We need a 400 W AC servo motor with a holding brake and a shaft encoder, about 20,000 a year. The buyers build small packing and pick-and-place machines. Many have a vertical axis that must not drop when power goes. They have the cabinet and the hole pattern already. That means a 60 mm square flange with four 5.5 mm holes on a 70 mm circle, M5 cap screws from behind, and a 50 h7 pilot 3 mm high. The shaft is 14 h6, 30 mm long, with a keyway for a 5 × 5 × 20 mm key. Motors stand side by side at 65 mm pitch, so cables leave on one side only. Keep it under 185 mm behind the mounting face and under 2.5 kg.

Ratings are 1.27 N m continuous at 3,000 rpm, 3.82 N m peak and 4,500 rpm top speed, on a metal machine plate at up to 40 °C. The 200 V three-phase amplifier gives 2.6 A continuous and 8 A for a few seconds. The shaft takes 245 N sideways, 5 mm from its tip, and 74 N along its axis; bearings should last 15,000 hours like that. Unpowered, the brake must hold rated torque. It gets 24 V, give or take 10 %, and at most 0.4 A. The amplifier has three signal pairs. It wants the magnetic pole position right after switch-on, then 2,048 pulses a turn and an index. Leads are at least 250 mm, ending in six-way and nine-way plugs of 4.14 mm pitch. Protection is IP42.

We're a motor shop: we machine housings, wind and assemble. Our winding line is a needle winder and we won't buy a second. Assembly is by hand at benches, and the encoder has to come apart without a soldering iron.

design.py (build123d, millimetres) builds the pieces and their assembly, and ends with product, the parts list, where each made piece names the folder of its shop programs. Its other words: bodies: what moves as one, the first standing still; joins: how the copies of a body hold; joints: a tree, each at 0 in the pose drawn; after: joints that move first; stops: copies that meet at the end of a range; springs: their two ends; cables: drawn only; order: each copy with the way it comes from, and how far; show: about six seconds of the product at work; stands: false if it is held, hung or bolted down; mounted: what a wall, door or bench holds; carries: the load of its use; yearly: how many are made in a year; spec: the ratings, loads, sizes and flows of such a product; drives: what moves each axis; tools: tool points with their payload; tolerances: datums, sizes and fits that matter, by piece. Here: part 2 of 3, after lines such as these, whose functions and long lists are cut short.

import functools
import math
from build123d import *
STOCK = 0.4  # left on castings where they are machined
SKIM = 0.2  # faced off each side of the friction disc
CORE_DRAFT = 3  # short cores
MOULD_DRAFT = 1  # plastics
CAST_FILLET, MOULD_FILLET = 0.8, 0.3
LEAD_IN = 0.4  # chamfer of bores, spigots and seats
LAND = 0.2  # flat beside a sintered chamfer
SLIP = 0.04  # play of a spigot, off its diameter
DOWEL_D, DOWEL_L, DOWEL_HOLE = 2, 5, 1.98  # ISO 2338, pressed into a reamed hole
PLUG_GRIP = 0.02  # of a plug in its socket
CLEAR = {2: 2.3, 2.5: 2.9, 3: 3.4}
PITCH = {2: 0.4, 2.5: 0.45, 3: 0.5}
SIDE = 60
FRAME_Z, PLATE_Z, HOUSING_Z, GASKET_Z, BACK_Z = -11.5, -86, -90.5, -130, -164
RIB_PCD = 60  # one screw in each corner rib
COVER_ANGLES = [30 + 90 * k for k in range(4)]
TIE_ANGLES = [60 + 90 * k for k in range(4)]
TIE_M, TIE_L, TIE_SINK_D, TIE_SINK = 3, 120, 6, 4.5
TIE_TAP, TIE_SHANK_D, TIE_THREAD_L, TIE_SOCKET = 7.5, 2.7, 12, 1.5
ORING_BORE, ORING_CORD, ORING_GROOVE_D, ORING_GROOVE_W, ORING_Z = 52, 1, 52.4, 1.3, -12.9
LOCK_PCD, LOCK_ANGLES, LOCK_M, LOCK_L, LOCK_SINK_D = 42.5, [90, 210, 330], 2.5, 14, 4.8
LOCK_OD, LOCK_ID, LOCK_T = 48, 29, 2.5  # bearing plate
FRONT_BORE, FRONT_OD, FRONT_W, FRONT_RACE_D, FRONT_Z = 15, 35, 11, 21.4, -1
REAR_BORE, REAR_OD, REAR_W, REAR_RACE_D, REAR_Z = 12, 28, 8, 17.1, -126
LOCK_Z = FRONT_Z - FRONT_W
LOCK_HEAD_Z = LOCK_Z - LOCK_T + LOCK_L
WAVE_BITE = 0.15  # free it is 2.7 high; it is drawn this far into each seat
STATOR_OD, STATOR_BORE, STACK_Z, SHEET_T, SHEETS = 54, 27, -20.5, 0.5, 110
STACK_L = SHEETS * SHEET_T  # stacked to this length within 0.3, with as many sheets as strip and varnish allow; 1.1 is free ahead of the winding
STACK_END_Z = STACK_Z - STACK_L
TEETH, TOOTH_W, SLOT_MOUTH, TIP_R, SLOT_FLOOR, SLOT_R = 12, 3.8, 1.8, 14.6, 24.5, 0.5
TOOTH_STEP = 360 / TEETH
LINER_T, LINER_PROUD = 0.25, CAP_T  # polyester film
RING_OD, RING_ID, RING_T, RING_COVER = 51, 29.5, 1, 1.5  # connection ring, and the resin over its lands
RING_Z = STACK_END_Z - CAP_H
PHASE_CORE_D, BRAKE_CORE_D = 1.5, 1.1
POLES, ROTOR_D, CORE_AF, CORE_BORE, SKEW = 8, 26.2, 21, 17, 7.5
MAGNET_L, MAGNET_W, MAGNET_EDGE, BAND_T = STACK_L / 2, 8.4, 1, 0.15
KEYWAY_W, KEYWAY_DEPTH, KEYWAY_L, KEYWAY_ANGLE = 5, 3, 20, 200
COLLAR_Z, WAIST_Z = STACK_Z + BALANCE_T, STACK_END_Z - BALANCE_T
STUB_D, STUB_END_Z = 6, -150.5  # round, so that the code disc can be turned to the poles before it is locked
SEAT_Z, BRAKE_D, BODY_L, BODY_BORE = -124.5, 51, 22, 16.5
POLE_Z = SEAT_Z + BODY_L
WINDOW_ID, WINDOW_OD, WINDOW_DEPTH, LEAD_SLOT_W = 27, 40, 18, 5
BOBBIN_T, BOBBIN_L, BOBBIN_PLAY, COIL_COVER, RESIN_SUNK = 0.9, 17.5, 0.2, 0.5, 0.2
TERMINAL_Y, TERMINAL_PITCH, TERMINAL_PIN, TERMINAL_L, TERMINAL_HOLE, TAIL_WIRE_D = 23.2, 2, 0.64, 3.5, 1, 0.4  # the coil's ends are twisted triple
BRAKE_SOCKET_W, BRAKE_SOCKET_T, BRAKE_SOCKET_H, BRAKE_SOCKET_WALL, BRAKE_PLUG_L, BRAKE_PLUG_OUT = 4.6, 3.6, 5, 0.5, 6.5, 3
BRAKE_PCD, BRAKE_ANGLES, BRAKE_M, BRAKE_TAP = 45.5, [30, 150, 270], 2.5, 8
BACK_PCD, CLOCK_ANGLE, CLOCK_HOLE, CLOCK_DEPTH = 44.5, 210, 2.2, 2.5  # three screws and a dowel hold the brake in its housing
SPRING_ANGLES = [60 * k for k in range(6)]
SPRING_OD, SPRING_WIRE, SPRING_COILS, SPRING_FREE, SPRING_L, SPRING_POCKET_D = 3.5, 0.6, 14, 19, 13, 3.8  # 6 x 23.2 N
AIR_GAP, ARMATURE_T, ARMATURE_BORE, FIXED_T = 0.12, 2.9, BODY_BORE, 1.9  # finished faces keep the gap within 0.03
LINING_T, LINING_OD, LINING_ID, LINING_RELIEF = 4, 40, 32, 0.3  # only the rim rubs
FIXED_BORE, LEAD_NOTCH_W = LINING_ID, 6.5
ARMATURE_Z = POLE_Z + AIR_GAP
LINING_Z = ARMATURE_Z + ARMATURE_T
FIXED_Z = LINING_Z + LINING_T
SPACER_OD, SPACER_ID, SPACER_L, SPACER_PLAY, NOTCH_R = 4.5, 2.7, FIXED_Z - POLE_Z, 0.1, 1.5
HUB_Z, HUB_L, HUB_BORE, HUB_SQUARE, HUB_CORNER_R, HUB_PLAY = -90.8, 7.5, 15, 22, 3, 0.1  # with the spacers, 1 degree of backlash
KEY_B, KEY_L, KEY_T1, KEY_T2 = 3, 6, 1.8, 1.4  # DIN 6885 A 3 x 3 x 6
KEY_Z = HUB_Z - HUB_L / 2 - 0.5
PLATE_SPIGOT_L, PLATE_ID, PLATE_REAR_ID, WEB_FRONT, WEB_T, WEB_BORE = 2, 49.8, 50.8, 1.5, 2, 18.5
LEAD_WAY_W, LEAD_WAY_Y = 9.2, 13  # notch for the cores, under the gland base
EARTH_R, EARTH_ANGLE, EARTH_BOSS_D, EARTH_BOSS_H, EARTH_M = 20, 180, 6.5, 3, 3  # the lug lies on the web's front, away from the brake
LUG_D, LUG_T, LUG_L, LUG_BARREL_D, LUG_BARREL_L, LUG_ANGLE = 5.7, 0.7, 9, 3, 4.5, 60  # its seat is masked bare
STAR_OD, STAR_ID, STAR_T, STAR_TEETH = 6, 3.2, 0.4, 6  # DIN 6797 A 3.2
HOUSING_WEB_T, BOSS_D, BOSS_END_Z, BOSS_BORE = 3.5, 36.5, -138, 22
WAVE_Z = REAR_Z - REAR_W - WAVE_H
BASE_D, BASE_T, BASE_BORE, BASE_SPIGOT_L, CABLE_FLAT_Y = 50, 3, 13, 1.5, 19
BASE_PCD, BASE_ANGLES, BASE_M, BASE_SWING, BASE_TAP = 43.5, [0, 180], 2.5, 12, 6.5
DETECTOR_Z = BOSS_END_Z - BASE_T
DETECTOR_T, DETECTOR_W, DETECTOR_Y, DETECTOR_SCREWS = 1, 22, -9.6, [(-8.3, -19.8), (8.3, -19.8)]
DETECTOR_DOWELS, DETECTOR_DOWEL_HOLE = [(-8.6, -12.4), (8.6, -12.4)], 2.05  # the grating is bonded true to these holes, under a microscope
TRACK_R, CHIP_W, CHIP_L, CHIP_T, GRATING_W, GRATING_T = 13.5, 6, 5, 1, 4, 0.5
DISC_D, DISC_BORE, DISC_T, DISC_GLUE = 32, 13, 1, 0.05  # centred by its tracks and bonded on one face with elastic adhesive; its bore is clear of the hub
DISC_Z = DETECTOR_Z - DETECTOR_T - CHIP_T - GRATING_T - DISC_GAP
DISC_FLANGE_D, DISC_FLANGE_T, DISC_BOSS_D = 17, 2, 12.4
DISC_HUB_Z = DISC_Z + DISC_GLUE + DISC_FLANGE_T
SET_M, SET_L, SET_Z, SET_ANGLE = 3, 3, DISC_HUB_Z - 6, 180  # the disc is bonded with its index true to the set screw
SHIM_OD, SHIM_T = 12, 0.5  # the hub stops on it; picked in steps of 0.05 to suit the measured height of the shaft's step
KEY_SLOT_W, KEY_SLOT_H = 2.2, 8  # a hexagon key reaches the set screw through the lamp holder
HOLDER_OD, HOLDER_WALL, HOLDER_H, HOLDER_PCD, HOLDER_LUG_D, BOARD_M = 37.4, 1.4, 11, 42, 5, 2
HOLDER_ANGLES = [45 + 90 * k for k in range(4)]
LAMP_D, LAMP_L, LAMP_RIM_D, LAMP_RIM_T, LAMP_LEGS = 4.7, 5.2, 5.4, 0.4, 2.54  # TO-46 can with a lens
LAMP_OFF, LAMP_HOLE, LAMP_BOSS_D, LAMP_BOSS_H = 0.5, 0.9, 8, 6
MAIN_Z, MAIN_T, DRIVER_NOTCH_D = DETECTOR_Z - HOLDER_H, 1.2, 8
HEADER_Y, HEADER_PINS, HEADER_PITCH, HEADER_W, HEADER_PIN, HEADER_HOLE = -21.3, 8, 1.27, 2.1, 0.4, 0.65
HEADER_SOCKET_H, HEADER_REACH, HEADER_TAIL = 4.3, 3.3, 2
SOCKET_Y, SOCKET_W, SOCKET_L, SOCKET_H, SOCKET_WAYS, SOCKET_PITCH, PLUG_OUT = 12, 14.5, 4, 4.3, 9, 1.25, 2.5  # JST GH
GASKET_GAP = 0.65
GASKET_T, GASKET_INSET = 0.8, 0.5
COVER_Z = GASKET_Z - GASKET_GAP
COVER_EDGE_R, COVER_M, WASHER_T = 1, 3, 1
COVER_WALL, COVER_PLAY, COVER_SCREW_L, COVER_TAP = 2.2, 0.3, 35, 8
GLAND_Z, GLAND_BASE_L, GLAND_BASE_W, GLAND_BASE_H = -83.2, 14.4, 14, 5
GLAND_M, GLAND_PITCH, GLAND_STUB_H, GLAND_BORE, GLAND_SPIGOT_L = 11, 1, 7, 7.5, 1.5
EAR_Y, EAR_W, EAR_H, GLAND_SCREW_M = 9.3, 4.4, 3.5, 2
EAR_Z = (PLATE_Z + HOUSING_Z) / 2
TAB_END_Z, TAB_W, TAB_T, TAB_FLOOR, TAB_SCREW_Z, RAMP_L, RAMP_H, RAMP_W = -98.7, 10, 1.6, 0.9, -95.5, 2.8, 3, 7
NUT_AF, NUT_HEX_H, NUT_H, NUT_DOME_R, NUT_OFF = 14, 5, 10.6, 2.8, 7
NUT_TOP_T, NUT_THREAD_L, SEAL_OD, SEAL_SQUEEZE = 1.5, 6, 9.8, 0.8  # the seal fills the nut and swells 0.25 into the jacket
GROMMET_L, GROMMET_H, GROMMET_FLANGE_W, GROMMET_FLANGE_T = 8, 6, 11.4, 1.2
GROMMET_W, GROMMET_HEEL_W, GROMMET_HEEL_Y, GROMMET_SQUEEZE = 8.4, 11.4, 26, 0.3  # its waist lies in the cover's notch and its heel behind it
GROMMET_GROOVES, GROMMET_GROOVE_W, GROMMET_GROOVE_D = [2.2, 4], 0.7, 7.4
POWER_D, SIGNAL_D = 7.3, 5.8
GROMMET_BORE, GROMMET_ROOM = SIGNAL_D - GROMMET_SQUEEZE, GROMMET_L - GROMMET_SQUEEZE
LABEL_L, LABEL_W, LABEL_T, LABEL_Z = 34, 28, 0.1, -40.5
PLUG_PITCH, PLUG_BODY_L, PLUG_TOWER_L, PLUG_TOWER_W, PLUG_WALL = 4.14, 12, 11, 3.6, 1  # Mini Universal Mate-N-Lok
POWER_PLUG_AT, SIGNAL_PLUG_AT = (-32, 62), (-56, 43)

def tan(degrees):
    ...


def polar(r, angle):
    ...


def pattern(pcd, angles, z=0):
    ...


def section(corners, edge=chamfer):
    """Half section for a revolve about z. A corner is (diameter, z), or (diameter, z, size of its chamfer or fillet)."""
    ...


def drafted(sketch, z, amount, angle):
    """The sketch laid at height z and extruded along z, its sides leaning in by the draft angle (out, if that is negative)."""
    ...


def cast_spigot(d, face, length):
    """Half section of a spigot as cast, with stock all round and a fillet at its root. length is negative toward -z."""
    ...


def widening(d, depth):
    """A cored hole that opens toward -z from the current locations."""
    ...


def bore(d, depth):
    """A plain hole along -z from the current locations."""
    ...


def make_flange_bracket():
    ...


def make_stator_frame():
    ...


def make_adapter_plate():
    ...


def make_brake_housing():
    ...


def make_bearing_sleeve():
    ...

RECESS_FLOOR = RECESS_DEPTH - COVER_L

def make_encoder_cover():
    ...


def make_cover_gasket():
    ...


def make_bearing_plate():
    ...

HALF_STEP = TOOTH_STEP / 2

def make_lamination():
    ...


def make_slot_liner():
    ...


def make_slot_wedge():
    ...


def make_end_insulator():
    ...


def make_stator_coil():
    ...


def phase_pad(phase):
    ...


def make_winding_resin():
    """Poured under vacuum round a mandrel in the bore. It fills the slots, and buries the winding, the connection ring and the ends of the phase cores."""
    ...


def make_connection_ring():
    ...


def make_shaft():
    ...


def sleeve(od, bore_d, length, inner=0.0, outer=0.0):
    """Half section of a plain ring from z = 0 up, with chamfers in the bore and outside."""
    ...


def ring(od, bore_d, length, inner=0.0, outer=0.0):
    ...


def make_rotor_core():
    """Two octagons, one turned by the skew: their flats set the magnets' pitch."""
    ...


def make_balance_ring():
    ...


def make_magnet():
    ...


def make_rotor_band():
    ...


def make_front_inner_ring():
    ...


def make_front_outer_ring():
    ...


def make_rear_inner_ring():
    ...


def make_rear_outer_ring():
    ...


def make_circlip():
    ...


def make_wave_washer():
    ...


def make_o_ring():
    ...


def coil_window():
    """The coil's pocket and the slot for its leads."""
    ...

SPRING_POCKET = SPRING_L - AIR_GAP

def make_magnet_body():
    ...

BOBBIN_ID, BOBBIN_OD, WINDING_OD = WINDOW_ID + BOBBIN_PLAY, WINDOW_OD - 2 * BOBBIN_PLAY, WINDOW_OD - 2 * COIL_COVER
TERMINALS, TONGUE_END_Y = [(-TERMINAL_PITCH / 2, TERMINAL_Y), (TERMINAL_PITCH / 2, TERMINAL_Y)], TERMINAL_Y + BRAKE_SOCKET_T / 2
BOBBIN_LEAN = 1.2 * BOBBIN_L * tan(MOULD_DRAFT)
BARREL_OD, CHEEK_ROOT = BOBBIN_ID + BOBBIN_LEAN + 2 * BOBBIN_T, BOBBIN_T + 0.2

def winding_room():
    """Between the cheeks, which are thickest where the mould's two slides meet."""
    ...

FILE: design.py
def make_bobbin():
    with BuildPart() as bobbin:
        revolve(section([(BOBBIN_ID + BOBBIN_LEAN, 0), (BOBBIN_OD, 0), (BOBBIN_OD, BOBBIN_L), (BOBBIN_ID, BOBBIN_L)]), Axis.Z)
        add(winding_room(), mode=Mode.SUBTRACT)
        with BuildSketch(Plane.XY.offset(BOBBIN_L)):  # a tongue carries the socket
            with Locations((0, TONGUE_END_Y)):
                RectangleRounded(BRAKE_SOCKET_W, TONGUE_END_Y - WINDING_OD / 2 + 1, MOULD_FILLET, align=(Align.CENTER, Align.MAX))
            with Locations(*TERMINALS):
                Circle(TERMINAL_HOLE / 2, mode=Mode.SUBTRACT)
        extrude(amount=-BOBBIN_T)
    return bobbin.part


def make_brake_coil():
    """It stands on the bobbin's rear cheek; both ends are soldered to the socket's pins."""
    with BuildPart() as coil:
        revolve(sleeve(WINDING_OD, BARREL_OD, BOBBIN_L - 2 * CHEEK_ROOT, MOULD_FILLET), Axis.Z)
        with BuildSketch(Plane.XZ.offset(TERMINAL_PIN / 2 - TERMINAL_Y)):
            with Locations(*[(x, BOBBIN_L - CHEEK_ROOT - TERMINAL_L + 1) for x, _ in TERMINALS]):
                Circle(TAIL_WIRE_D / 2)
        extrude(amount=TERMINAL_Y - WINDING_OD / 2)
    return coil.part


def brake_plug_outline(grown=0.0):
    """Across the brake's plug, with the rib that keys it."""
    wide, thick = BRAKE_SOCKET_W - 2 * BRAKE_SOCKET_WALL + grown, BRAKE_SOCKET_T - 2 * BRAKE_SOCKET_WALL
    with BuildSketch() as outline:
        with Locations((0, TERMINAL_Y)):
            Rectangle(wide, thick)
            Rectangle(wide / 3, BRAKE_SOCKET_T / 2, align=(Align.CENTER, Align.MIN))
    return outline.sketch


def make_brake_socket():
    with BuildPart() as socket:
        with Locations((0, TERMINAL_Y)):
            Box(BRAKE_SOCKET_W, BRAKE_SOCKET_T, BRAKE_SOCKET_H, align=(Align.CENTER, Align.CENTER, Align.MIN))
        extrude(Pos(0, 0, BRAKE_SOCKET_H) * brake_plug_outline(), amount=BRAKE_PLUG_OUT - BRAKE_PLUG_L, mode=Mode.SUBTRACT)
        with Locations(*TERMINALS):
            Box(TERMINAL_PIN, TERMINAL_PIN, TERMINAL_L, align=(Align.CENTER, Align.CENTER, Align.MAX))
    return socket.part


def make_brake_plug():
    with BuildPart() as plug:
        extrude(Pos(0, 0, BRAKE_SOCKET_H + BRAKE_PLUG_OUT) * brake_plug_outline(PLUG_GRIP), amount=-BRAKE_PLUG_L)
    return plug.part


def make_brake_resin():
    """Poured into the magnet body's window. It covers the coil, and holds its two ends and the socket's pins."""
    with BuildPart() as resin:
        with BuildSketch():
            add(coil_window())
            Circle(BRAKE_D / 2 - RESIN_SUNK, mode=Mode.INTERSECT)
        extrude(amount=WINDOW_DEPTH - RESIN_SUNK)
        with Locations((0, 0, BOBBIN_L)):
            bore(WINDING_OD, BOBBIN_L)
            add(make_brake_socket(), mode=Mode.SUBTRACT)
        add(make_bobbin(), mode=Mode.SUBTRACT)
        add(Pos(0, 0, CHEEK_ROOT) * make_brake_coil(), mode=Mode.SUBTRACT)
    return resin.part


def make_brake_spring():
    return ring(SPRING_OD, SPRING_OD - 2 * SPRING_WIRE, SPRING_L)


def brake_plate_outline(notches):
    """A disc of the brake's diameter with round-bottomed notches, each (angle, width, radius of its centre)."""
    with BuildSketch() as disc:
        Circle(BRAKE_D / 2)
        for angle, width, r in notches:
            with Locations(Rot(0, 0, angle) * Pos(r + width, 0)):
                SlotCenterToCenter(2 * width, width, mode=Mode.SUBTRACT)
        fillet([v for v in disc.vertices() if Vector(v).length > BRAKE_D / 2 - 0.01 and abs(v.Y) > 0.01], NOTCH_R)
    return disc.sketch


LEAD_NOTCH = (90, LEAD_NOTCH_W, (LINING_OD + LEAD_NOTCH_W) / 2 + 0.1)
ARMATURE_NOTCHES = [LEAD_NOTCH, *[(a, SPACER_OD + SPACER_PLAY, BRAKE_PCD / 2) for a in BRAKE_ANGLES]]


def make_armature():
    with BuildPart() as armature:
        with BuildSketch():
            add(brake_plate_outline(ARMATURE_NOTCHES))
            Circle(ARMATURE_BORE / 2, mode=Mode.SUBTRACT)
        extrude(amount=ARMATURE_T)
    return armature.part


def make_fixed_plate():
    with BuildPart() as plate:
        with BuildSketch():
            add(brake_plate_outline([LEAD_NOTCH]))
            Circle(FIXED_BORE / 2, mode=Mode.SUBTRACT)
            with Locations(*pattern(BRAKE_PCD, BRAKE_ANGLES)):
                Circle(SPACER_ID / 2, mode=Mode.SUBTRACT)
        extrude(amount=FIXED_T)
    return plate.part


def make_brake_spacer():
    return ring(SPACER_OD, SPACER_ID, SPACER_L)


def lining_blank():
    """As pressed, with stock on both faces."""
    with BuildSketch() as outline:
        Circle(LINING_OD / 2)
        RectangleRounded(HUB_SQUARE + HUB_PLAY, HUB_SQUARE + HUB_PLAY, HUB_CORNER_R, rotation=45, mode=Mode.SUBTRACT)
    with BuildPart() as blank:
        add(drafted(outline.sketch, LINING_T + SKIM, -LINING_T - 2 * SKIM, MOULD_DRAFT))
        revolve(section([(0, -SKIM), (LINING_ID + 2 * SKIM, -SKIM), (LINING_ID - 2 * LINING_RELIEF, LINING_RELIEF), (0, LINING_RELIEF)]), Axis.Z, mode=Mode.SUBTRACT)
    return blank.part


def make_friction_disc():
    with BuildPart() as disc:
        add(lining_blank())
        Box(BRAKE_D, BRAKE_D, LINING_T, align=(Align.CENTER, Align.CENTER, Align.MIN), mode=Mode.INTERSECT)
    return disc.part


def hub_bore(d):
    with BuildSketch() as hole:
        Circle(d / 2)
        Rectangle(HUB_BORE / 2 + KEY_T2, KEY_B, align=(Align.MIN, Align.CENTER))
    return hole.sketch


def hub_blank(bore_d):
    with BuildPart() as hub:
        with BuildSketch():
            RectangleRounded(HUB_SQUARE, HUB_SQUARE, HUB_CORNER_R, rotation=45)
        extrude(amount=HUB_L)
        chamfer(hub.faces().sort_by(Axis.Z)[0].edges(), 0.3)
        extrude(hub_bore(bore_d), amount=HUB_L, mode=Mode.SUBTRACT)
        with Locations((0, 0, HUB_L)):
            Cone(HUB_BORE / 2 + LAND / 2, HUB_BORE / 2 + LEAD_IN, LEAD_IN, align=(Align.CENTER, Align.CENTER, Align.MAX), mode=Mode.SUBTRACT)
    return hub.part


def make_brake_hub():
    return hub_blank(HUB_BORE)


def make_hub_key():
    with BuildPart() as key:
        with BuildSketch():
            SlotOverall(KEY_L, KEY_B)
        extrude(amount=KEY_B)
        chamfer(key.faces().sort_by(Axis.Z)[0].edges() + key.faces().sort_by(Axis.Z)[-1].edges(), 0.2)
    return key.part


# ================================================================ Encoder
# Base, holder, hub and boards have +z toward the cover.
def encoder_outline():
    """A disc with a flat that lets the cable's cores pass."""
    with BuildSketch() as disc:
        Circle(BASE_D / 2)
        with Locations((0, CABLE_FLAT_Y)):
            Rectangle(BASE_D, BASE_D, align=(Align.CENTER, Align.MIN), mode=Mode.SUBTRACT)
        fillet([v for v in disc.vertices() if v.Y > 1], 2)
    return disc.sketch


BASE_CUT = [(BASE_BORE - 2, -BASE_SPIGOT_L), (BOSS_BORE - SLIP, -BASE_SPIGOT_L, LEAD_IN), (BOSS_BORE - SLIP, 0), (BASE_D + 2, 0)]
BASE_TAPS = [*pattern(HOLDER_PCD, HOLDER_ANGLES), *[(x, y, 0) for x, y in DETECTOR_SCREWS]]


@functools.cache
def base_casting():
    with BuildSketch() as openings:
        Circle(BASE_BORE / 2)
        for a in BASE_ANGLES:
            SlotArc(Edge.make_circle(BASE_PCD / 2, start_angle=a - BASE_SWING / 2, end_angle=a + BASE_SWING / 2), BASE_M + 0.1)
        with Locations((0, HEADER_Y)):
            SlotOverall(HEADER_PINS * HEADER_PITCH + 1, BASE_M)
    with BuildPart() as casting:
        add(drafted(encoder_outline(), -STOCK, BASE_T + STOCK, CORE_DRAFT))
        revolve(cast_spigot(BOSS_BORE, 0, -BASE_SPIGOT_L), Axis.Z)
        for opening in openings.faces():
            add(drafted(opening, -BASE_SPIGOT_L - STOCK, 2 * BASE_T, -CORE_DRAFT), mode=Mode.SUBTRACT)
    return casting.part


def make_encoder_base():
    with BuildPart() as base:
        add(base_casting())
        revolve(section([*BASE_CUT, (BASE_CUT[-1][0], -BASE_T), (BASE_CUT[0][0], -BASE_T)]), Axis.Z, mode=Mode.SUBTRACT)
        with Locations(*[(x, y, BASE_T) for x, y, _ in BASE_TAPS]):
            bore(BOARD_M, BASE_T)
        with Locations(*[(x, y, BASE_T) for x, y in DETECTOR_DOWELS]):
            bore(DOWEL_HOLE, BASE_T)
    return base.part


def header_places():
    return [((k - (HEADER_PINS - 1) / 2) * HEADER_PITCH, HEADER_Y) for k in range(HEADER_PINS)]


def make_detector_board():
    with BuildPart() as board:
        with BuildSketch() as outline:
            with Locations((0, DETECTOR_Y)):
                Rectangle(DETECTOR_W, BASE_D, align=(Align.CENTER, Align.MAX))
            Circle(BASE_D / 2, mode=Mode.INTERSECT)
            fillet(outline.vertices(), 1)
            with Locations(*DETECTOR_SCREWS):
                Circle(CLEAR[BOARD_M] / 2, mode=Mode.SUBTRACT)
            with Locations(*DETECTOR_DOWELS):
                Circle(DETECTOR_DOWEL_HOLE / 2, mode=Mode.SUBTRACT)
            with Locations(*header_places()):
                Circle(HEADER_HOLE / 2, mode=Mode.SUBTRACT)
        extrude(amount=DETECTOR_T)
    return board.part


def make_main_board():
    with BuildPart() as board:
        with BuildSketch():
            add(encoder_outline())
            with Locations((-BASE_D / 2, 0), (BASE_D / 2, 0)):
                SlotCenterToCenter(BASE_D - BASE_PCD, DRIVER_NOTCH_D, mode=Mode.SUBTRACT)  # the key reaches the base's screws
            with Locations(*pattern(HOLDER_PCD, HOLDER_ANGLES)):
                Circle(CLEAR[BOARD_M] / 2, mode=Mode.SUBTRACT)
            with Locations(*header_places()):
                Circle(HEADER_HOLE / 2, mode=Mode.SUBTRACT)
            with Locations((-LAMP_LEGS / 2, -TRACK_R), (LAMP_LEGS / 2, -TRACK_R)):
                Circle(LAMP_HOLE / 2, mode=Mode.SUBTRACT)
        extrude(amount=MAIN_T)
    return board.part


def make_lamp_holder():
    lean, inner = 1.2 * HOLDER_H * tan(MOULD_DRAFT), HOLDER_OD - 2 * HOLDER_WALL
    with BuildSketch() as lug:
        with Locations((HOLDER_PCD / 2, 0)):
            Circle(HOLDER_LUG_D / 2)
            Rectangle((HOLDER_PCD - HOLDER_OD + HOLDER_WALL) / 2, HOLDER_LUG_D - 1, align=(Align.MAX, Align.CENTER))
    with BuildSketch() as boss:
        with Locations((0, -TRACK_R)):
            Circle(LAMP_BOSS_D / 2)
            Rectangle(LAMP_BOSS_D, inner / 2 - TRACK_R + HOLDER_WALL / 3, align=(Align.CENTER, Align.MAX))
    with BuildSketch() as key_slot:
        with Locations(Rot(0, 0, 180 - SET_ANGLE) * Pos(HOLDER_OD / 2, 0)):
            Rectangle(4 * HOLDER_WALL, KEY_SLOT_W)
    with BuildPart() as holder:
        revolve(section([(inner + lean, 0), (HOLDER_OD - lean, 0), (HOLDER_OD, HOLDER_H), (inner, HOLDER_H)]), Axis.Z)
        for a in HOLDER_ANGLES:
            add(drafted(Rot(0, 0, a) * lug.sketch, HOLDER_H, -HOLDER_H, MOULD_DRAFT))
        add(drafted(boss.sketch, HOLDER_H, -LAMP_BOSS_H, MOULD_DRAFT))
        with Locations(*pattern(HOLDER_PCD, HOLDER_ANGLES)):
            Cone(CLEAR[BOARD_M] / 2 + 0.05, CLEAR[BOARD_M] / 2 + lean / 2 + 0.05, HOLDER_H, align=(Align.CENTER, Align.CENTER, Align.MIN), mode=Mode.SUBTRACT)
        with Locations((0, -TRACK_R, HOLDER_H)):
            Cone(LAMP_D / 2 + 0.1, LAMP_D / 2 + 0.17, LAMP_BOSS_H, align=(Align.CENTER, Align.CENTER, Align.MAX), mode=Mode.SUBTRACT)
            bore(LAMP_RIM_D + 0.2, LAMP_OFF + LAMP_RIM_T)
        with Locations((0, -HOLDER_OD / 2, 0)):
            Box(DETECTOR_W + 0.6, HOLDER_OD / 2, DETECTOR_T + 0.2, align=(Align.CENTER, Align.CENTER, Align.MIN), mode=Mode.SUBTRACT)
        add(drafted(key_slot.sketch, 0, KEY_SLOT_H, MOULD_DRAFT), mode=Mode.SUBTRACT)
    return holder.part


DISC_HUB_L = DISC_HUB_Z - STUB_END_Z
DISC_HUB_CUT = [(DISC_FLANGE_D, 0, 0.2), (DISC_FLANGE_D, DISC_FLANGE_T), (DISC_BOSS_D, DISC_FLANGE_T), (DISC_BOSS_D, DISC_HUB_L, LEAD_IN)]


def make_disc_hub():
    with BuildPart() as hub:
        revolve(section([(STUB_D, 0, 0.3), *DISC_HUB_CUT, (STUB_D, DISC_HUB_L)]), Axis.Z)
        with Locations(Location((-DISC_BOSS_D / 2, 0, DISC_HUB_Z - SET_Z), (0, -90, 0))):
            bore(SET_M, DISC_BOSS_D / 2)
    return hub.part


def make_code_disc():
    return ring(DISC_D, DISC_BORE, DISC_T)


def make_gap_shim():
    return ring(SHIM_OD, STUB_D + 0.1, SHIM_T)


def block(length, width, height):
    with BuildPart() as part:
        Box(length, width, height, align=(Align.CENTER, Align.CENTER, Align.MIN))
    return part.part


def make_detector_chip():
    return block(CHIP_W, CHIP_L, CHIP_T)


def make_grating():
    return block(GRATING_W, GRATING_W, GRATING_T)


def make_lamp():
    """It shines along -z from under the main board, whose underside is z = 0."""
    tip = -LAMP_OFF - LAMP_L
    with BuildPart() as lamp:
        revolve(section([(0, -LAMP_OFF), (LAMP_RIM_D, -LAMP_OFF), (LAMP_RIM_D, -LAMP_OFF - LAMP_RIM_T), (LAMP_D, -LAMP_OFF - LAMP_RIM_T), (LAMP_D, tip, 0.3 * LAMP_D), (0, tip)], fillet), Axis.Z)
        with Locations((-LAMP_LEGS / 2, 0, -LAMP_OFF), (LAMP_LEGS / 2, 0, -LAMP_OFF)):
            Box(0.5, 0.5, LAMP_OFF + MAIN_T + 1, align=(Align.CENTER, Align.CENTER, Align.MIN))
    return lamp.part


def make_board_header():
    """It stands on the detector board, and its pins reach into the main board's socket."""
    mouth = HOLDER_H - DETECTOR_T - HEADER_SOCKET_H
    with BuildPart() as header:
        with Locations((0, HEADER_Y, HEADER_W / 2), (0, HEADER_Y, mouth - HEADER_W / 2 - 0.3)):
            Box(HEADER_PINS * HEADER_PITCH, HEADER_W, HEADER_W)
        with Locations(*[(x, y, -HEADER_TAIL) for x, y in header_places()]):
            Box(HEADER_PIN, HEADER_PIN, HEADER_TAIL + mouth + HEADER_REACH, align=(Align.CENTER, Align.CENTER, Align.MIN))
    return header.part


def make_header_socket():
    """It hangs under the main board, whose underside is z = 0."""
    with BuildPart() as socket:
        with Locations((0, HEADER_Y)):
            Box(HEADER_PINS * HEADER_PITCH + HEADER_PIN, HEADER_W, HEADER_SOCKET_H, align=(Align.CENTER, Align.CENTER, Align.MAX))
        with Locations(*header_places()):
            Box(HEADER_PIN, HEADER_PIN, HEADER_TAIL, align=(Align.CENTER, Align.CENTER, Align.MIN))
        with Locations(*[(x, y, -HEADER_SOCKET_H) for x, y in header_places()]):
            Box(HEADER_PIN, HEADER_PIN, HEADER_REACH + 0.4, align=(Align.CENTER, Align.CENTER, Align.MIN), mode=Mode.SUBTRACT)
    return socket.part


PLUG_W, PLUG_H = SOCKET_W - 2.4, SOCKET_H - 1.4


def plug_outline(grown=0.0):
    """Across the board plug, with the two ribs that key it."""
    with BuildSketch(Plane.XZ) as outline:
        with Locations((0, SOCKET_H / 2)):
            Rectangle(PLUG_W, PLUG_H + grown)
        with Locations((-PLUG_W / 2, SOCKET_H / 4 + 0.3), (PLUG_W / 2, SOCKET_H / 4 + 0.3)):
            Rectangle(1, 1)
    return outline.sketch


def make_board_socket():
    with BuildPart() as socket:
        Box(SOCKET_W, SOCKET_L, SOCKET_H, align=(Align.CENTER, Align.MAX, Align.MIN))
        extrude(plug_outline(), amount=SOCKET_L - 1, dir=(0, -1, 0), mode=Mode.SUBTRACT)
    return socket.part


def make_board_plug():
    with BuildPart() as plug:
        extrude(Pos(0, PLUG_OUT, 0) * plug_outline(PLUG_GRIP), amount=SOCKET_L - 1 + PLUG_OUT, dir=(0, -1, 0))
    return plug.part


# ================================================================ Cable outlets
# Gland base, cap nut, seal and grommet stand on the top face: +z up, +x toward the shaft's tip.
EAR_X, TAB_SCREW_X = EAR_Z - GLAND_Z, TAB_SCREW_Z - GLAND_Z
STUB_TOP, GLAND_THREAD_END = GLAND_BASE_H + GLAND_STUB_H, GLAND_BASE_H + 1.6 * GLAND_PITCH
GLAND_CORES, GLAND_CORE_D = [(x, y, GLAND_BASE_H - 1.5) for x in (-4.6, 4.6) for y in (-4.4, 4.4)], 2.2  # core out the corners


def make_gland_base():
    back = -GLAND_BASE_L / 2
    with BuildPart() as base:
        with BuildSketch():
            RectangleRounded(GLAND_BASE_L, GLAND_BASE_W, 1.5)
        extrude(amount=GLAND_BASE_H, taper=MOULD_DRAFT)
        fillet(base.faces().sort_by(Axis.Z)[-1].edges(), 0.8)
        with BuildSketch():
            with Locations((EAR_X, 0)):
                SlotCenterToCenter(2 * EAR_Y, EAR_W, rotation=90)
        extrude(amount=EAR_H, taper=MOULD_DRAFT)
        with BuildSketch():
            with Locations((TAB_END_Z - GLAND_Z, 0)):
                RectangleRounded(GLAND_Z - TAB_END_Z, TAB_W, 1.5, align=(Align.MIN, Align.CENTER))
        extrude(amount=TAB_T, taper=MOULD_DRAFT)
        with BuildSketch(Plane.XZ):
            Polygon((back - RAMP_L, TAB_T), (back + 0.5, TAB_T), (back + 0.5, RAMP_H), (back - RAMP_L / 3, RAMP_H), align=None)
        extrude(amount=RAMP_W / 2, both=True)
        with Locations((0, 0, -GLAND_SPIGOT_L)):
            Cone(LEAD_WAY_W / 2 - 0.15, LEAD_WAY_W / 2 - 0.05, GLAND_SPIGOT_L, align=(Align.CENTER, Align.CENTER, Align.MIN))
        with Locations((0, 0, GLAND_BASE_H)):
            Cylinder(GLAND_M / 2, GLAND_STUB_H, align=(Align.CENTER, Align.CENTER, Align.MIN))
        chamfer(base.faces().sort_by(Axis.Z)[-1].edges(), LEAD_IN)
        with Locations((0, 0, -GLAND_SPIGOT_L)):
            Cone(GLAND_BORE / 2 - 0.05, GLAND_BORE / 2 + 0.1, STUB_TOP + GLAND_SPIGOT_L, align=(Align.CENTER, Align.CENTER, Align.MIN), mode=Mode.SUBTRACT)
        with Locations((EAR_X, -EAR_Y, EAR_H), (EAR_X, EAR_Y, EAR_H), (TAB_SCREW_X, 0, EAR_H)):
            bore(CLEAR[GLAND_SCREW_M], EAR_H)
        with Locations((TAB_SCREW_X, 0, TAB_T)):
            bore(2 * GLAND_SCREW_M + 0.3, TAB_T - TAB_FLOOR)
        with Locations(*GLAND_CORES):
            widening(GLAND_CORE_D, GLAND_CORES[0][2])
    return base.part


NUT_CORE_D = GLAND_M - GLAND_PITCH


def nut_blank():
    with BuildPart() as nut:
        with BuildSketch():
            RegularPolygon(NUT_AF / 2, 6, major_radius=False, rotation=30)
        extrude(amount=NUT_HEX_H, taper=MOULD_DRAFT / 2)
        revolve(section([(0, NUT_HEX_H), (NUT_AF - 0.2, NUT_HEX_H), (NUT_AF - 0.4, NUT_H, NUT_DOME_R), (0, NUT_H)], fillet), Axis.Z)
        revolve(section([(0, 0), (NUT_CORE_D, 0), (NUT_CORE_D - 0.2, NUT_H - NUT_TOP_T, 0.5), (GLAND_BORE, NUT_H - NUT_TOP_T), (GLAND_BORE, NUT_H), (0, NUT_H)], fillet), Axis.Z, mode=Mode.SUBTRACT)
    return nut.part


def make_gland_nut():
    with BuildPart() as nut:
        add(nut_blank())
        with Locations((0, 0, NUT_THREAD_L)):
            bore(GLAND_M, NUT_THREAD_L)
    return nut.part


SEAL_L = NUT_OFF + NUT_H - NUT_TOP_T - STUB_TOP + SEAL_SQUEEZE


def make_gland_seal():
    return ring(SEAL_OD, POWER_D, SEAL_L)


def make_grommet():
    heel = GROMMET_HEEL_Y - SIDE / 2
    side = [(GROMMET_HEEL_W / 2, heel - GROMMET_FLANGE_T), (GROMMET_HEEL_W / 2, heel), (GROMMET_W / 2, heel + 0.3), (GROMMET_W / 2, 0), (GROMMET_FLANGE_W / 2, 0), (GROMMET_FLANGE_W / 2, GROMMET_FLANGE_T)]
    tail = GROMMET_L - 0.1
    ribs = [c for z in GROMMET_GROOVES for c in ((tail, z), (GROMMET_GROOVE_D, z), (GROMMET_GROOVE_D, z + GROMMET_GROOVE_W), (tail, z + GROMMET_GROOVE_W))]
    with BuildPart() as grommet:
        with BuildSketch(Plane.YZ):
            Polygon(*side, *[(-y, z) for y, z in side[::-1]], align=None)
        extrude(amount=GROMMET_L / 2, both=True)
        revolve(section([(0, 0), (tail, 0), *ribs, (tail, GROMMET_H), (0, GROMMET_H)]), Axis.Z)
        with Locations((0, 0, GROMMET_H)):
            bore(GROMMET_BORE, SIDE / 4)
    return grommet.part


def make_label():
    with BuildPart() as label:
        with BuildSketch():
            RectangleRounded(LABEL_L, LABEL_W, 1)
        extrude(amount=LABEL_T)
    return label.part


def make_earth_lug():
    with BuildPart() as lug:
        with BuildSketch():
            Circle(LUG_D / 2)
            Rectangle(LUG_L, LUG_BARREL_D - 1, align=(Align.MIN, Align.CENTER))
            Circle(EARTH_M / 2 + 0.1, mode=Mode.SUBTRACT)
        extrude(amount=LUG_T)
        with BuildSketch(Plane.YZ.offset(LUG_L)):
            with Locations((0, LUG_BARREL_D / 2 + 0.05)):
                Circle(LUG_BARREL_D / 2)
                Circle(LUG_BARREL_D / 2 - LUG_T + 0.05, mode=Mode.SUBTRACT)
        extrude(amount=-LUG_BARREL_L)
    return lug.part


def make_earth_washer():
    with BuildPart() as washer:
        with BuildSketch():
            Circle(STAR_OD / 2)
            Circle(STAR_ID / 2, mode=Mode.SUBTRACT)
            with PolarLocations(STAR_OD / 2, STAR_TEETH):
                Rectangle(STAR_OD / 4, STAR_OD / 5, mode=Mode.SUBTRACT)
        extrude(amount=STAR_T)
    return washer.part


def plug_height(rows):
    return rows * PLUG_PITCH + 2 * PLUG_WALL

def lead_plug(rows):
    """Three ways wide, lying on z = 0; the cable enters at x = 0. Each pin has its own tower, and one rib keys the plug."""
    high = plug_height(rows)
    with BuildPart() as plug:
        Box(PLUG_BODY_L, 3 * PLUG_PITCH + 2 * PLUG_WALL, high, align=(Align.MAX, Align.CENTER, Align.MIN))
        with BuildSketch(Plane.YZ.offset(-PLUG_BODY_L)):
            with Locations((0, high / 2)):
                with GridLocations(PLUG_PITCH, PLUG_PITCH, 3, rows):
                    Circle(PLUG_TOWER_W / 2)
                    Circle(PLUG_TOWER_W / 2 - 0.6, mode=Mode.SUBTRACT)
                with Locations((PLUG_PITCH + PLUG_TOWER_W / 2, (rows - 1) * PLUG_PITCH / 2)):
                    Rectangle(0.8, PLUG_TOWER_W / 2)
        extrude(amount=-PLUG_TOWER_L)
        with BuildSketch(Plane.XZ):  # the latch
            Polygon((-PLUG_BODY_L, high), (-PLUG_BODY_L + 2, high), (-PLUG_BODY_L + 2, high + 1.2), (-3, high + 1.2), (-3, high + 2.2), (-PLUG_BODY_L - 7, high + 2.2),
                    (-PLUG_BODY_L - 5, high + 0.4), (-PLUG_BODY_L - 5, high + 1.2), (-PLUG_BODY_L, high + 1.2), align=None)
        extrude(amount=2, both=True)
    return plug.part


def make_power_plug():
    return lead_plug(2)


def make_encoder_plug():
    return lead_plug(3)


# ================================================================ Screws
CAP_HEADS = {2.5: (4.5, 2), 3: (5.5, 2.5)}  # ISO 4762: head, key
PAN_HEADS = {2: (4, 1.6), 3: (5.6, 2.4)}  # ISO 7045: head, height


def cap_screw(m, length):
    head, key = CAP_HEADS[m]
    with BuildPart() as screw:
        revolve(section([(0, m), (head, m, 0.1 * m), (head, 0), (m, 0), (m, -length, 0.12 * m), (0, -length)]), Axis.Z)
        with BuildSketch(Plane.XY.offset(m)):
            RegularPolygon(key / 2, 6, major_radius=False)
        extrude(amount=-0.55 * m, mode=Mode.SUBTRACT)
    return screw.part


def make_tie_screw():
    """Headed from wire at the thread's rolling diameter, with the head of ISO 4762."""
    head, key = CAP_HEADS[TIE_M]
    run_out = TIE_THREAD_L - TIE_L
    with BuildPart() as screw:
        revolve(section([(0, TIE_M), (head, TIE_M, 0.3), (head, 0), (TIE_SHANK_D, 0), (TIE_SHANK_D, run_out), (TIE_M, run_out), (TIE_M, -TIE_L), (0, -TIE_L)]), Axis.Z)
        with BuildSketch(Plane.XY.offset(TIE_M)):
            RegularPolygon(key / 2, 6, major_radius=False)
        extrude(amount=-TIE_SOCKET, mode=Mode.SUBTRACT)
    return screw.part


def pan_screw(m, length):
    head, high = PAN_HEADS[m]
    with BuildPart() as screw:
        revolve(section([(0, high), (head, high, 0.6 * high), (head, 0), (m, 0), (m, -length, 0.12 * m), (0, -length)], fillet), Axis.Z)
        with BuildSketch(Plane.XY.offset(high)):
            Rectangle(m, m / 4)
            Rectangle(m / 4, m)
        extrude(amount=-0.6 * high, mode=Mode.SUBTRACT)
    return screw.part


def make_set_screw():
    with BuildPart() as screw:
        revolve(section([(0, 0), (SET_M, 0), (SET_M, -SET_L, 0.36), (0, -SET_L)]), Axis.Z)
        with BuildSketch():
            RegularPolygon(SET_M / 4, 6, major_radius=False)
        extrude(amount=-1.2, mode=Mode.SUBTRACT)
    return screw.part


def make_dowel():
    with BuildPart() as dowel:
        revolve(section([(0, 0), (DOWEL_D, 0, 0.2), (DOWEL_D, DOWEL_L, 0.2), (0, DOWEL_L)]), Axis.Z)
    return dowel.part


def make_spring_washer():
    return ring(5.6, COVER_M + 0.1, WASHER_T)  # a split ring that the rolled thread keeps on its screw


# ================================================================ Places
AXIS = Location(Plane((0, 0, SIDE / 2), x_dir=(0, 1, 0), z_dir=(1, 0, 0)))
REARWARD, OVERTURNED = Rot(0, 180, 0), Rot(180, 0, 0)


def at(z, turn=0, r=0):
    """On the motor's axis, or r off it, turned about it."""
    return AXIS * Pos(0, 0, z) * Rot(0, 0, turn) * Pos(r, 0, 0)


def on_top(z, across=0, up=0):
    return Pos(z, across, SIDE + up)


def point(x, y, z):
    return [z, x, y + SIDE / 2]


def way(x, y, z):
    return [z, x, y]


TOOTH_ANGLES = [TOOTH_STEP * k for k in range(TEETH)]
GROMMET_Z = COVER_Z - GROMMET_ROOM / 2
SOCKET_Z = MAIN_Z - MAIN_T
BOBBIN_Z = POLE_Z - WINDOW_DEPTH
BRAKE_SOCKET_Z = BOBBIN_Z + BOBBIN_L

if __name__ == "__main__":
    lamination, liner, coil, insulator, magnet = make_lamination(), make_slot_liner(), make_stator_coil(), make_end_insulator(), make_magnet()
    wedge, balance_ring, spring, spacer, washer, dowel = make_slot_wedge(), make_balance_ring(), make_brake_spring(), make_brake_spacer(), make_spring_washer(), make_dowel()
    tie_screw, long_screw, short_screw, base_screw = make_tie_screw(), cap_screw(LOCK_M, LOCK_L), cap_screw(BRAKE_M, 10), cap_screw(BASE_M, 8)
    cover_screw, holder_screw, ear_screw, small_screw = pan_screw(COVER_M, COVER_SCREW_L), pan_screw(BOARD_M, 16), pan_screw(GLAND_SCREW_M, 8), pan_screw(BOARD_M, 4)
    detector, main, earth = at(DETECTOR_Z) * REARWARD, at(MAIN_Z) * REARWARD, at(PLATE_Z - WEB_FRONT, EARTH_ANGLE, EARTH_R) * Rot(0, 0, LUG_ANGLE - EARTH_ANGLE)
    assembly = Compound(children=[
        at(0) * make_flange_bracket(),  # Flange bracket-1
        at(FRAME_Z) * make_stator_frame(),  # Stator frame-1
        at(PLATE_Z) * make_adapter_plate(),  # Adapter plate-1
        at(HOUSING_Z) * make_brake_housing(),  # Brake housing-1
        at(GASKET_Z + (GASKET_T - GASKET_GAP) / 2) * make_cover_gasket(),  # Cover gasket-1
        at(COVER_Z) * make_encoder_cover(),  # Encoder cover-1
        at(ORING_Z) * make_o_ring(),  # O-ring-1
        *[at(GASKET_Z + TIE_SINK, a, RIB_PCD / 2) * REARWARD * tie_screw for a in TIE_ANGLES],  # Tie screw
        *[at(COVER_Z + RECESS_FLOOR, a, RIB_PCD / 2) * REARWARD * washer for a in COVER_ANGLES],  # Spring washer
        *[at(COVER_Z + RECESS_FLOOR - WASHER_T, a, RIB_PCD / 2) * REARWARD * cover_screw for a in COVER_ANGLES],  # Cover screw
        at(LOCK_Z) * make_front_outer_ring(),  # Front bearing outer-1
        at(LOCK_Z) * make_front_inner_ring(),  # Front bearing inner-1
        at(LOCK_Z - LOCK_T) * make_bearing_plate(),  # Bearing plate-1
        *[at(LOCK_HEAD_Z, a, LOCK_PCD / 2) * long_screw for a in LOCK_ANGLES],  # Bearing screw
        at(FRONT_Z) * make_circlip(),  # Circlip-1
        at(WAVE_Z) * make_bearing_sleeve(),  # Bearing sleeve-1
        at(REAR_Z - REAR_W) * make_rear_outer_ring(),  # Rear bearing outer-1
        at(REAR_Z - REAR_W) * make_rear_inner_ring(),  # Rear bearing inner-1
        at(WAVE_Z - WAVE_BITE) * make_wave_washer(),  # Wave washer-1
        *[at(STACK_END_Z + k * SHEET_T) * lamination for k in range(SHEETS)],  # Lamination
        *[at(STACK_END_Z - LINER_PROUD, a + HALF_STEP) * liner for a in TOOTH_ANGLES],  # Slot liner
        *[at(STACK_END_Z - LINER_PROUD, a + HALF_STEP) * wedge for a in TOOTH_ANGLES],  # Slot wedge
        *[place * insulator for place in (at(STACK_Z), at(STACK_END_Z) * OVERTURNED)],  # End insulator
        *[at(STACK_Z - STACK_L / 2, a) * coil for a in TOOTH_ANGLES],  # Stator coil
        at(STACK_Z - STACK_L / 2) * make_winding_resin(),  # Winding resin-1
        at(RING_Z) * REARWARD * make_connection_ring(),  # Connection ring-1
        at(0, KEYWAY_ANGLE) * make_shaft(),  # Shaft-1
        at(STACK_END_Z, KEYWAY_ANGLE) * make_rotor_core(),  # Rotor core-1
        *[at(z, KEYWAY_ANGLE) * balance_ring for z in (STACK_Z, WAIST_Z)],  # Balance ring
        *[at(STACK_END_Z + row * MAGNET_L, KEYWAY_ANGLE + row * SKEW + k * 360 / POLES) * magnet for row in (0, 1) for k in range(POLES)],  # Magnet
        at(STACK_END_Z) * make_rotor_band(),  # Rotor band-1
        at(KEY_Z, KEYWAY_ANGLE, HUB_BORE / 2 - KEY_T1) * Rot(0, 90, 0) * make_hub_key(),  # Hub key-1
        at(HUB_Z - HUB_L, KEYWAY_ANGLE) * make_brake_hub(),  # Brake hub-1
        at(LINING_Z, KEYWAY_ANGLE) * make_friction_disc(),  # Friction disc-1
        at(SEAT_Z) * make_magnet_body(),  # Magnet body-1
        at(BOBBIN_Z) * make_bobbin(),  # Bobbin-1
        at(BOBBIN_Z + CHEEK_ROOT) * make_brake_coil(),  # Brake coil-1
        at(BOBBIN_Z) * make_brake_resin(),  # Brake resin-1
        at(BRAKE_SOCKET_Z) * make_brake_socket(),  # Brake socket-1
        at(BRAKE_SOCKET_Z) * make_brake_plug(),  # Brake plug-1
        *[at(POLE_Z - SPRING_POCKET, a, BRAKE_PCD / 2) * spring for a in SPRING_ANGLES],  # Brake spring
        at(ARMATURE_Z) * make_armature(),  # Armature-1
        *[at(POLE_Z, a, BRAKE_PCD / 2) * spacer for a in BRAKE_ANGLES],  # Brake spacer
        at(FIXED_Z) * make_fixed_plate(),  # Fixed plate-1
        *[at(FIXED_Z + FIXED_T, a, BRAKE_PCD / 2) * long_screw for a in BRAKE_ANGLES],  # Plate screw
        *[at(SEAT_Z - HOUSING_WEB_T, a, BACK_PCD / 2) * REARWARD * short_screw for a in BRAKE_ANGLES],  # Brake screw
        at(SEAT_Z - HOUSING_WEB_T, CLOCK_ANGLE, BACK_PCD / 2) * dowel,  # Brake dowel-1
        at(BOSS_END_Z) * REARWARD * make_encoder_base(),  # Encoder base-1
        *[at(DETECTOR_Z, a, BASE_PCD / 2) * REARWARD * base_screw for a in BASE_ANGLES],  # Base screw
        *[detector * Pos(x, y, -BASE_T) * dowel for x, y in DETECTOR_DOWELS],  # Detector dowel
        detector * make_detector_board(),  # Detector board-1
        detector * Pos(0, -TRACK_R, DETECTOR_T) * make_detector_chip(),  # Detector chip-1
        detector * Pos(0, -TRACK_R, DETECTOR_T + CHIP_T) * make_grating(),  # Grating-1
        detector * Pos(0, 0, DETECTOR_T) * make_board_header(),  # Board header-1
        *[detector * Pos(x, y, DETECTOR_T) * small_screw for x, y in DETECTOR_SCREWS],  # Detector screw
        at(DISC_HUB_Z) * make_gap_shim(),  # Gap shim-1
        at(DISC_HUB_Z, SET_ANGLE) * REARWARD * make_disc_hub(),  # Disc hub-1
        at(DISC_Z) * REARWARD * make_code_disc(),  # Code disc-1
        at(SET_Z, SET_ANGLE, STUB_D / 2 + SET_L) * Rot(0, 90, 0) * make_set_screw(),  # Set screw-1
        detector * make_lamp_holder(),  # Lamp holder-1
        main * Pos(0, -TRACK_R, 0) * make_lamp(),  # Lamp-1
        main * make_main_board(),  # Main board-1
        main * make_header_socket(),  # Header socket-1
        *[at(SOCKET_Z, a, HOLDER_PCD / 2) * REARWARD * holder_screw for a in HOLDER_ANGLES],  # Board screw
        main * Pos(0, SOCKET_Y, MAIN_T) * make_board_socket(),  # Board socket-1
        main * Pos(0, SOCKET_Y, MAIN_T) * make_board_plug(),  # Board plug-1
        earth * make_earth_lug(),  # Earth lug-1
        earth * Pos(0, 0, LUG_T) * make_earth_washer(),  # Earth washer-1
        earth * Pos(0, 0, LUG_T + STAR_T) * pan_screw(EARTH_M, 6),  # Earth screw-1
        on_top(GLAND_Z) * make_gland_base(),  # Gland base-1
        *[on_top(EAR_Z, y, EAR_H) * ear_screw for y in (-EAR_Y, EAR_Y)],  # Ear screw
        on_top(TAB_SCREW_Z, 0, TAB_FLOOR) * small_screw,  # Tab screw-1
        on_top(GLAND_Z, 0, STUB_TOP - SEAL_SQUEEZE / 2) * make_gland_seal(),  # Gland seal-1
        on_top(GLAND_Z, 0, NUT_OFF) * make_gland_nut(),  # Gland nut-1
        on_top(GROMMET_Z) * make_grommet(),  # Grommet-1
        on_top(LABEL_Z) * make_label(),  # Label-1
        Pos(*POWER_PLUG_AT, 0) * make_power_plug(),  # Power plug-1
        Pos(*SIGNAL_PLUG_AT, 0) * make_encoder_plug(),  # Encoder plug-1
    ])


def copies(name, count):
    return [f"{name}-{k + 1}" for k in range(count)]


def made(folder, material, finish, **more):
    return {"folder": folder, "material": material, "finish": finish, **more}


def bought(name, material, finish, grams, **more):
    return {"bought": name, "material": material, "finish": finish, "grams": grams, **more}


def put(names, come=None, travel=30, **more):
    return {"put": [names] if isinstance(names, str) else names, **({"from": come, "travel": travel} if come else {}), **more}


FRONT, REAR, UP, DOWN = [1, 0, 0], [-1, 0, 0], [0, 0, 1], [0, 0, -1]
KEY_WAY, SET_WAY = way(*polar(1, KEYWAY_ANGLE), 0), way(*polar(1, SET_ANGLE), 0)
PAINT = "#1c1b1c paint"


def cable(d, finish, *stations):
    return {"d": d, "finish": finish, "through": [["frame", *s] for s in stations]}


def core(d, colour, *stations):
    """A core inside the motor, through (place, heading) in the pieces' coordinates."""
    return cable(d, colour + " plastic", *[(point(*p), way(*h)) for p, h in stations])


def arch(points):
    """A lead that rises straight out of its outlet and lies toward the rear at its plug."""
    headings = [UP, UP, *[[c - a for a, c in zip(p, q)] for p, q in zip(points[1:], points[3:])], REAR]
    return list(zip(points, headings))


def from_gland(x, behind, down_to=SIDE / 2):
    """The cores leave the gland in two rows, behind the stator's resin."""
    return (x, down_to, GLAND_Z - behind), (0, -1, 0)


def phase_core(phase, colour, x, *stations):
    lands = RING_Z - RING_T
    return core(PHASE_CORE_D, colour, from_gland(x, 0.4), *stations, *[((*phase_pad(phase), z), (0, 0, 1)) for z in (lands - 1, lands)])


def signal_core(k, colour):
    column, row, wide = k // 3 - 1, k % 3 - 1, (k - SOCKET_WAYS // 2) * SOCKET_PITCH
    plug_z = SOCKET_Z - SOCKET_H / 2
    return core(0.8, colour, ((1.2 * column, GROMMET_HEEL_Y + 1, GROMMET_Z + 1.1 * row), (0, -1, 0)), ((1.2 * column, 22.4 - 1.1 * row, GROMMET_Z - 4.6), (0, 0, -1)),
                ((wide, 21.5, plug_z + 4.5), (0, 0, -1)), ((wide, 17, plug_z), (0, -1, 0)), ((wide, SOCKET_Y + PLUG_OUT, plug_z), (0, -1, 0)))


def brake_core(x, y):
    plug_z = BRAKE_SOCKET_Z + BRAKE_SOCKET_H + BRAKE_PLUG_OUT
    return core(BRAKE_CORE_D, "yellow", from_gland(x, 2), ((x, y, plug_z + 3), (0, 0, -1)), ((x, y, plug_z), (0, 0, -1)))


POWER_ARCH = [[GLAND_Z, 0, SIDE], [GLAND_Z, 0, 77], [-78, 4, 97], [-65, 11, 110], [-42, 19, 114.5], [-6.5, 24, 107], [28, 26, 86], [42, 32, 61.5], [39, 44, 39], [24, 54, 27], [-4, 61, 12],
              [*POWER_PLUG_AT, plug_height(2) / 2]]
SIGNAL_ARCH = [[GROMMET_Z, 0, SIDE / 2 + GROMMET_HEEL_Y + 1], [GROMMET_Z, 0, 62], [-120.5, -3, 79.5], [-91, -6, 89.5], [-51.5, -4, 88.5], [-9, 7, 76.5], [22, 23, 59.5], [27, 35, 43], [12, 42, 28], [-22, 43, 12],
               [*SIGNAL_PLUG_AT, plug_height(3) / 2]]
LUG_END = [c + e for c, e in zip(polar(EARTH_R, EARTH_ANGLE), polar(LUG_L, LUG_ANGLE))]

product = {
    "name": "AC servo motor, 400 W, 60 mm frame, with holding brake and encoder",
    "yearly": 20000,
    "pieces": {
        "Flange bracket": made("flange_bracket", "aluminium A380", PAINT,
                               threads=[{"male": False, "d": TIE_M, "pitch": PITCH[TIE_M], "from": [x, y, z], "to": [x, y, z + TIE_TAP]} for x, y, z in pattern(RIB_PCD, TIE_ANGLES, FRAME_Z)]),
        "Stator frame": made("stator_frame", "aluminium 6063-T6", PAINT),
        "Adapter plate": made("adapter_plate", "aluminium A380", PAINT),
        "Brake housing": made("brake_housing", "aluminium A380", PAINT),
        "Encoder cover": made("encoder_cover", "aluminium A380", PAINT),
        "Cover gasket": made("cover_gasket", "rubber NBR", "black rubber"),
        "Bearing plate": made("bearing_plate", "structural steel S355", "zinc steel"),
        "Bearing sleeve": made("bearing_sleeve", "steel C45", "bright steel"),
        "Tie screw": made("tie_screw", "bolt steel 23MnB4", "zinc steel", threads=[{"male": True, "d": TIE_M, "pitch": PITCH[TIE_M], "from": [0, 0, TIE_THREAD_L - TIE_L], "to": [0, 0, -TIE_L]}]),
        "Lamination": made("lamination", "electrical steel M400-50A", "grey steel"),
        "Slot liner": made("slot_liner", "PET", "white plastic", flexible=True),
        "Slot wedge": made("slot_wedge", "PET", "white plastic"),
        "End insulator": made("end_insulator", "PA6-GF30 V0", "black plastic"),
        "Connection ring": made("connection_ring", "FR4", "green"),
        "Shaft": made("shaft", "steel C45", "bright steel"),
        "Rotor core": made("rotor_core", "alloy steel 42CrMo4", "bright steel"),
        "Balance ring": made("balance_ring", "brass C360", "brass"),
        "Magnet body": made("magnet_body", "sintered steel", "grey steel"),  # carbon-free soft magnetic iron, MPIF FF-0000
        "Bobbin": made("bobbin", "PBT-GF30", "white plastic"),
        "Brake spring": made("brake_spring", "spring steel", "spring steel"),
        "Armature": made("armature", "steel DC01", "nickel"),
        "Fixed plate": made("fixed_plate", "steel DC01", "nickel"),
        "Brake spacer": made("brake_spacer", "cold-heading steel C10C", "zinc steel"),
        "Friction disc": made("friction_disc", "bakelite", "brown plastic"),  # a fibre-filled phenolic brake lining with a static friction of 0.35 to 0.45
        "Brake hub": made("brake_hub", "sintered steel", "grey steel"),
        "Encoder base": made("encoder_base", "aluminium A380", "aluminium"),
        "Detector board": made("detector_board", "FR4", "green"),
        "Main board": made("main_board", "FR4", "green"),
        "Lamp holder": made("lamp_holder", "PBT-GF30", "black plastic"),
        "Disc hub": made("disc_hub", "brass C360", "brass"),
        "Gland base": made("gland_base", "PA6-GF30 V0", "black plastic", threads=[{"male": True, "d": GLAND_M, "pitch": GLAND_PITCH, "from": [0, 0, STUB_TOP], "to": [0, 0, GLAND_THREAD_END]}]),
        "Gland nut": made("gland_nut", "PA6", "black plastic", threads=[{"male": False, "d": GLAND_M, "pitch": GLAND_PITCH, "from": [0, 0, 0], "to": [0, 0, NUT_THREAD_L]}]),
        "Gland seal": made("gland_seal", "rubber NBR", "black rubber"),
        "Grommet": made("grommet", "rubber NBR", "black rubber"),
        "Stator coil": bought("enamelled copper wire 0.55 mm, class F, winding of 51 turns, 0.49 ohm", "copper", "copper", 14.5),
        "Winding resin": bought("mineral-filled epoxy potting resin, class F, 17 cm3", "epoxy", "#3b2f26 plastic", 29),
        "Brake coil": bought("enamelled copper wire 0.2 mm, class F, coil of 1360 turns, 24 V 7.2 W", "copper", "copper", 41),
        "Brake resin": bought("mineral-filled epoxy potting resin, class F, 1.7 cm3", "epoxy", "#3b2f26 plastic", 2.9),
        "Brake socket": bought("keyed pin socket, 2 ways, 2 mm pitch, 2 A, 150 C", "PA6", "white plastic", 0.1),
        "Brake plug": bought("keyed crimp plug, 2 ways, 2 mm pitch, 2 A, 150 C", "PA6", "white plastic", 0.1),
        "Magnet": bought("loaf magnet NdFeB N48SH, nickel plated, 27.5 x 8.4 x 2.6", "NdFeB", "nickel", 3.6),
        "Rotor band": bought("glass yarn with epoxy resin, one layer", "glass fibre", "#d8cf9c plastic", 1.3),
        "Front bearing outer": {"bought": "BEARING 6202"},
        "Front bearing inner": {"bought": "BEARING 6202"},
        "Rear bearing outer": {"bought": "BEARING 6001"},
        "Rear bearing inner": {"bought": "BEARING 6001"},
        "Circlip": bought("shaft circlip DIN 471 15 x 1, groove 14.3 x 1.1", "spring steel", "blackened spring steel", 0.7),
        "Wave washer": bought("wave spring washer for bearing 6001, 27.6 x 22 x 0.4, free 2.7, 110 N at 1.6", "spring steel", "bright steel", 0.7, flexible=True),
        "Hub key": bought("parallel key DIN6885 A 3 x 3 x 6, steel C45", "steel C45", "bright steel", 0.4),
        "O-ring": {"bought": f"ORING {ORING_BORE}x{ORING_CORD}"},
        "Code disc": bought("glass code disc 32 x 13 x 1, 2048 lines, index and 8-pole tracks", "glass", "clear", 1.7),
        "Gap shim": bought("shim ring DIN 988 6 x 12 x 0.5", "steel DC01", "bright steel", 0.3),
        "Grating": bought("glass reticle 4 x 4 x 0.5 for 2048 lines", "glass", "clear", 0.02),
        "Detector chip": bought("six-channel photodiode array with comparators, 5 V 10 mA, optical DFN-8", "epoxy", "black plastic", 0.1),
        "Lamp": bought("point-source infrared LED with collimating lens for encoders, TO-46, 850 nm, 20 mA, beam parallel within 1.5 degrees", "glass", "clear", 0.3),
        "Board header": bought("board stacking pin header 1x8, 1.27 mm pitch, 9 mm", "brass", "black plastic", 0.3),
        "Header socket": bought("pin header, female 1x8, 1.27 mm pitch, 4.3 mm high", "brass", "black plastic", 0.2),
        "Board socket": bought("board socket JST SM09B-GHS-TB, 9 ways", "PA6", "white plastic", 0.3),
        "Board plug": bought("crimp plug JST GHR-09V-S, 9 ways", "PA6", "white plastic", 0.2),
        "Earth lug": bought("bare crimp ring terminal M3, 0.5 mm2", "copper, tinned", "tin", 0.4),
        "Earth washer": bought("toothed lock washer DIN 6797 A, 3.2 x 6 x 0.4, captive on its screw", "spring steel", "zinc steel", 0.05),
        "Power plug": bought("plug Mini Universal Mate-N-Lok, 6 ways, 600 V 9 A", "PA6", "white plastic", 4),
        "Encoder plug": bought("plug Mini Universal Mate-N-Lok, 9 ways", "PA6", "white plastic", 5),
        "Label": bought("self-adhesive polyester rating label 34 x 28", "PET", "#3a3a3c plastic", 0.1),
        "Cover screw": {"bought": f"ISO7045 M{COVER_M}x{COVER_SCREW_L}", "finish": "#857341 zinc"},
        "Spring washer": bought("spring lock washer M3, square section, 3.1 x 5.6 x 1, captive on its screw", "spring steel", "#857341 zinc", 0.1),
        "Bearing screw": {"bought": f"ISO4762 M{LOCK_M}x{LOCK_L}"},
        "Plate screw": {"bought": f"ISO4762 M{BRAKE_M}x{LOCK_L}"},
        "Brake screw": {"bought": f"ISO4762 M{BRAKE_M}x10"},
        "Brake dowel": {"bought": f"ISO2338 {DOWEL_D}x{DOWEL_L}"},
        "Detector dowel": {"bought": f"ISO2338 {DOWEL_D}x{DOWEL_L}"},
        "Base screw": {"bought": f"ISO4762 M{BASE_M}x8"},
        "Detector screw": {"bought": f"ISO7045 M{BOARD_M}x4"},
        "Board screw": {"bought": f"ISO7045 M{BOARD_M}x16"},
        "Set screw": {"bought": f"ISO4026 M{SET_M}x{SET_L}"},
        "Earth screw": {"bought": f"ISO7045 M{EARTH_M}x6"},
        "Ear screw": {"bought": f"ISO7045 M{GLAND_SCREW_M}x8", "finish": "blackened steel"},
        "Tab screw": {"bought": f"ISO7045 M{GLAND_SCREW_M}x4", "finish": "blackened steel"},
    },
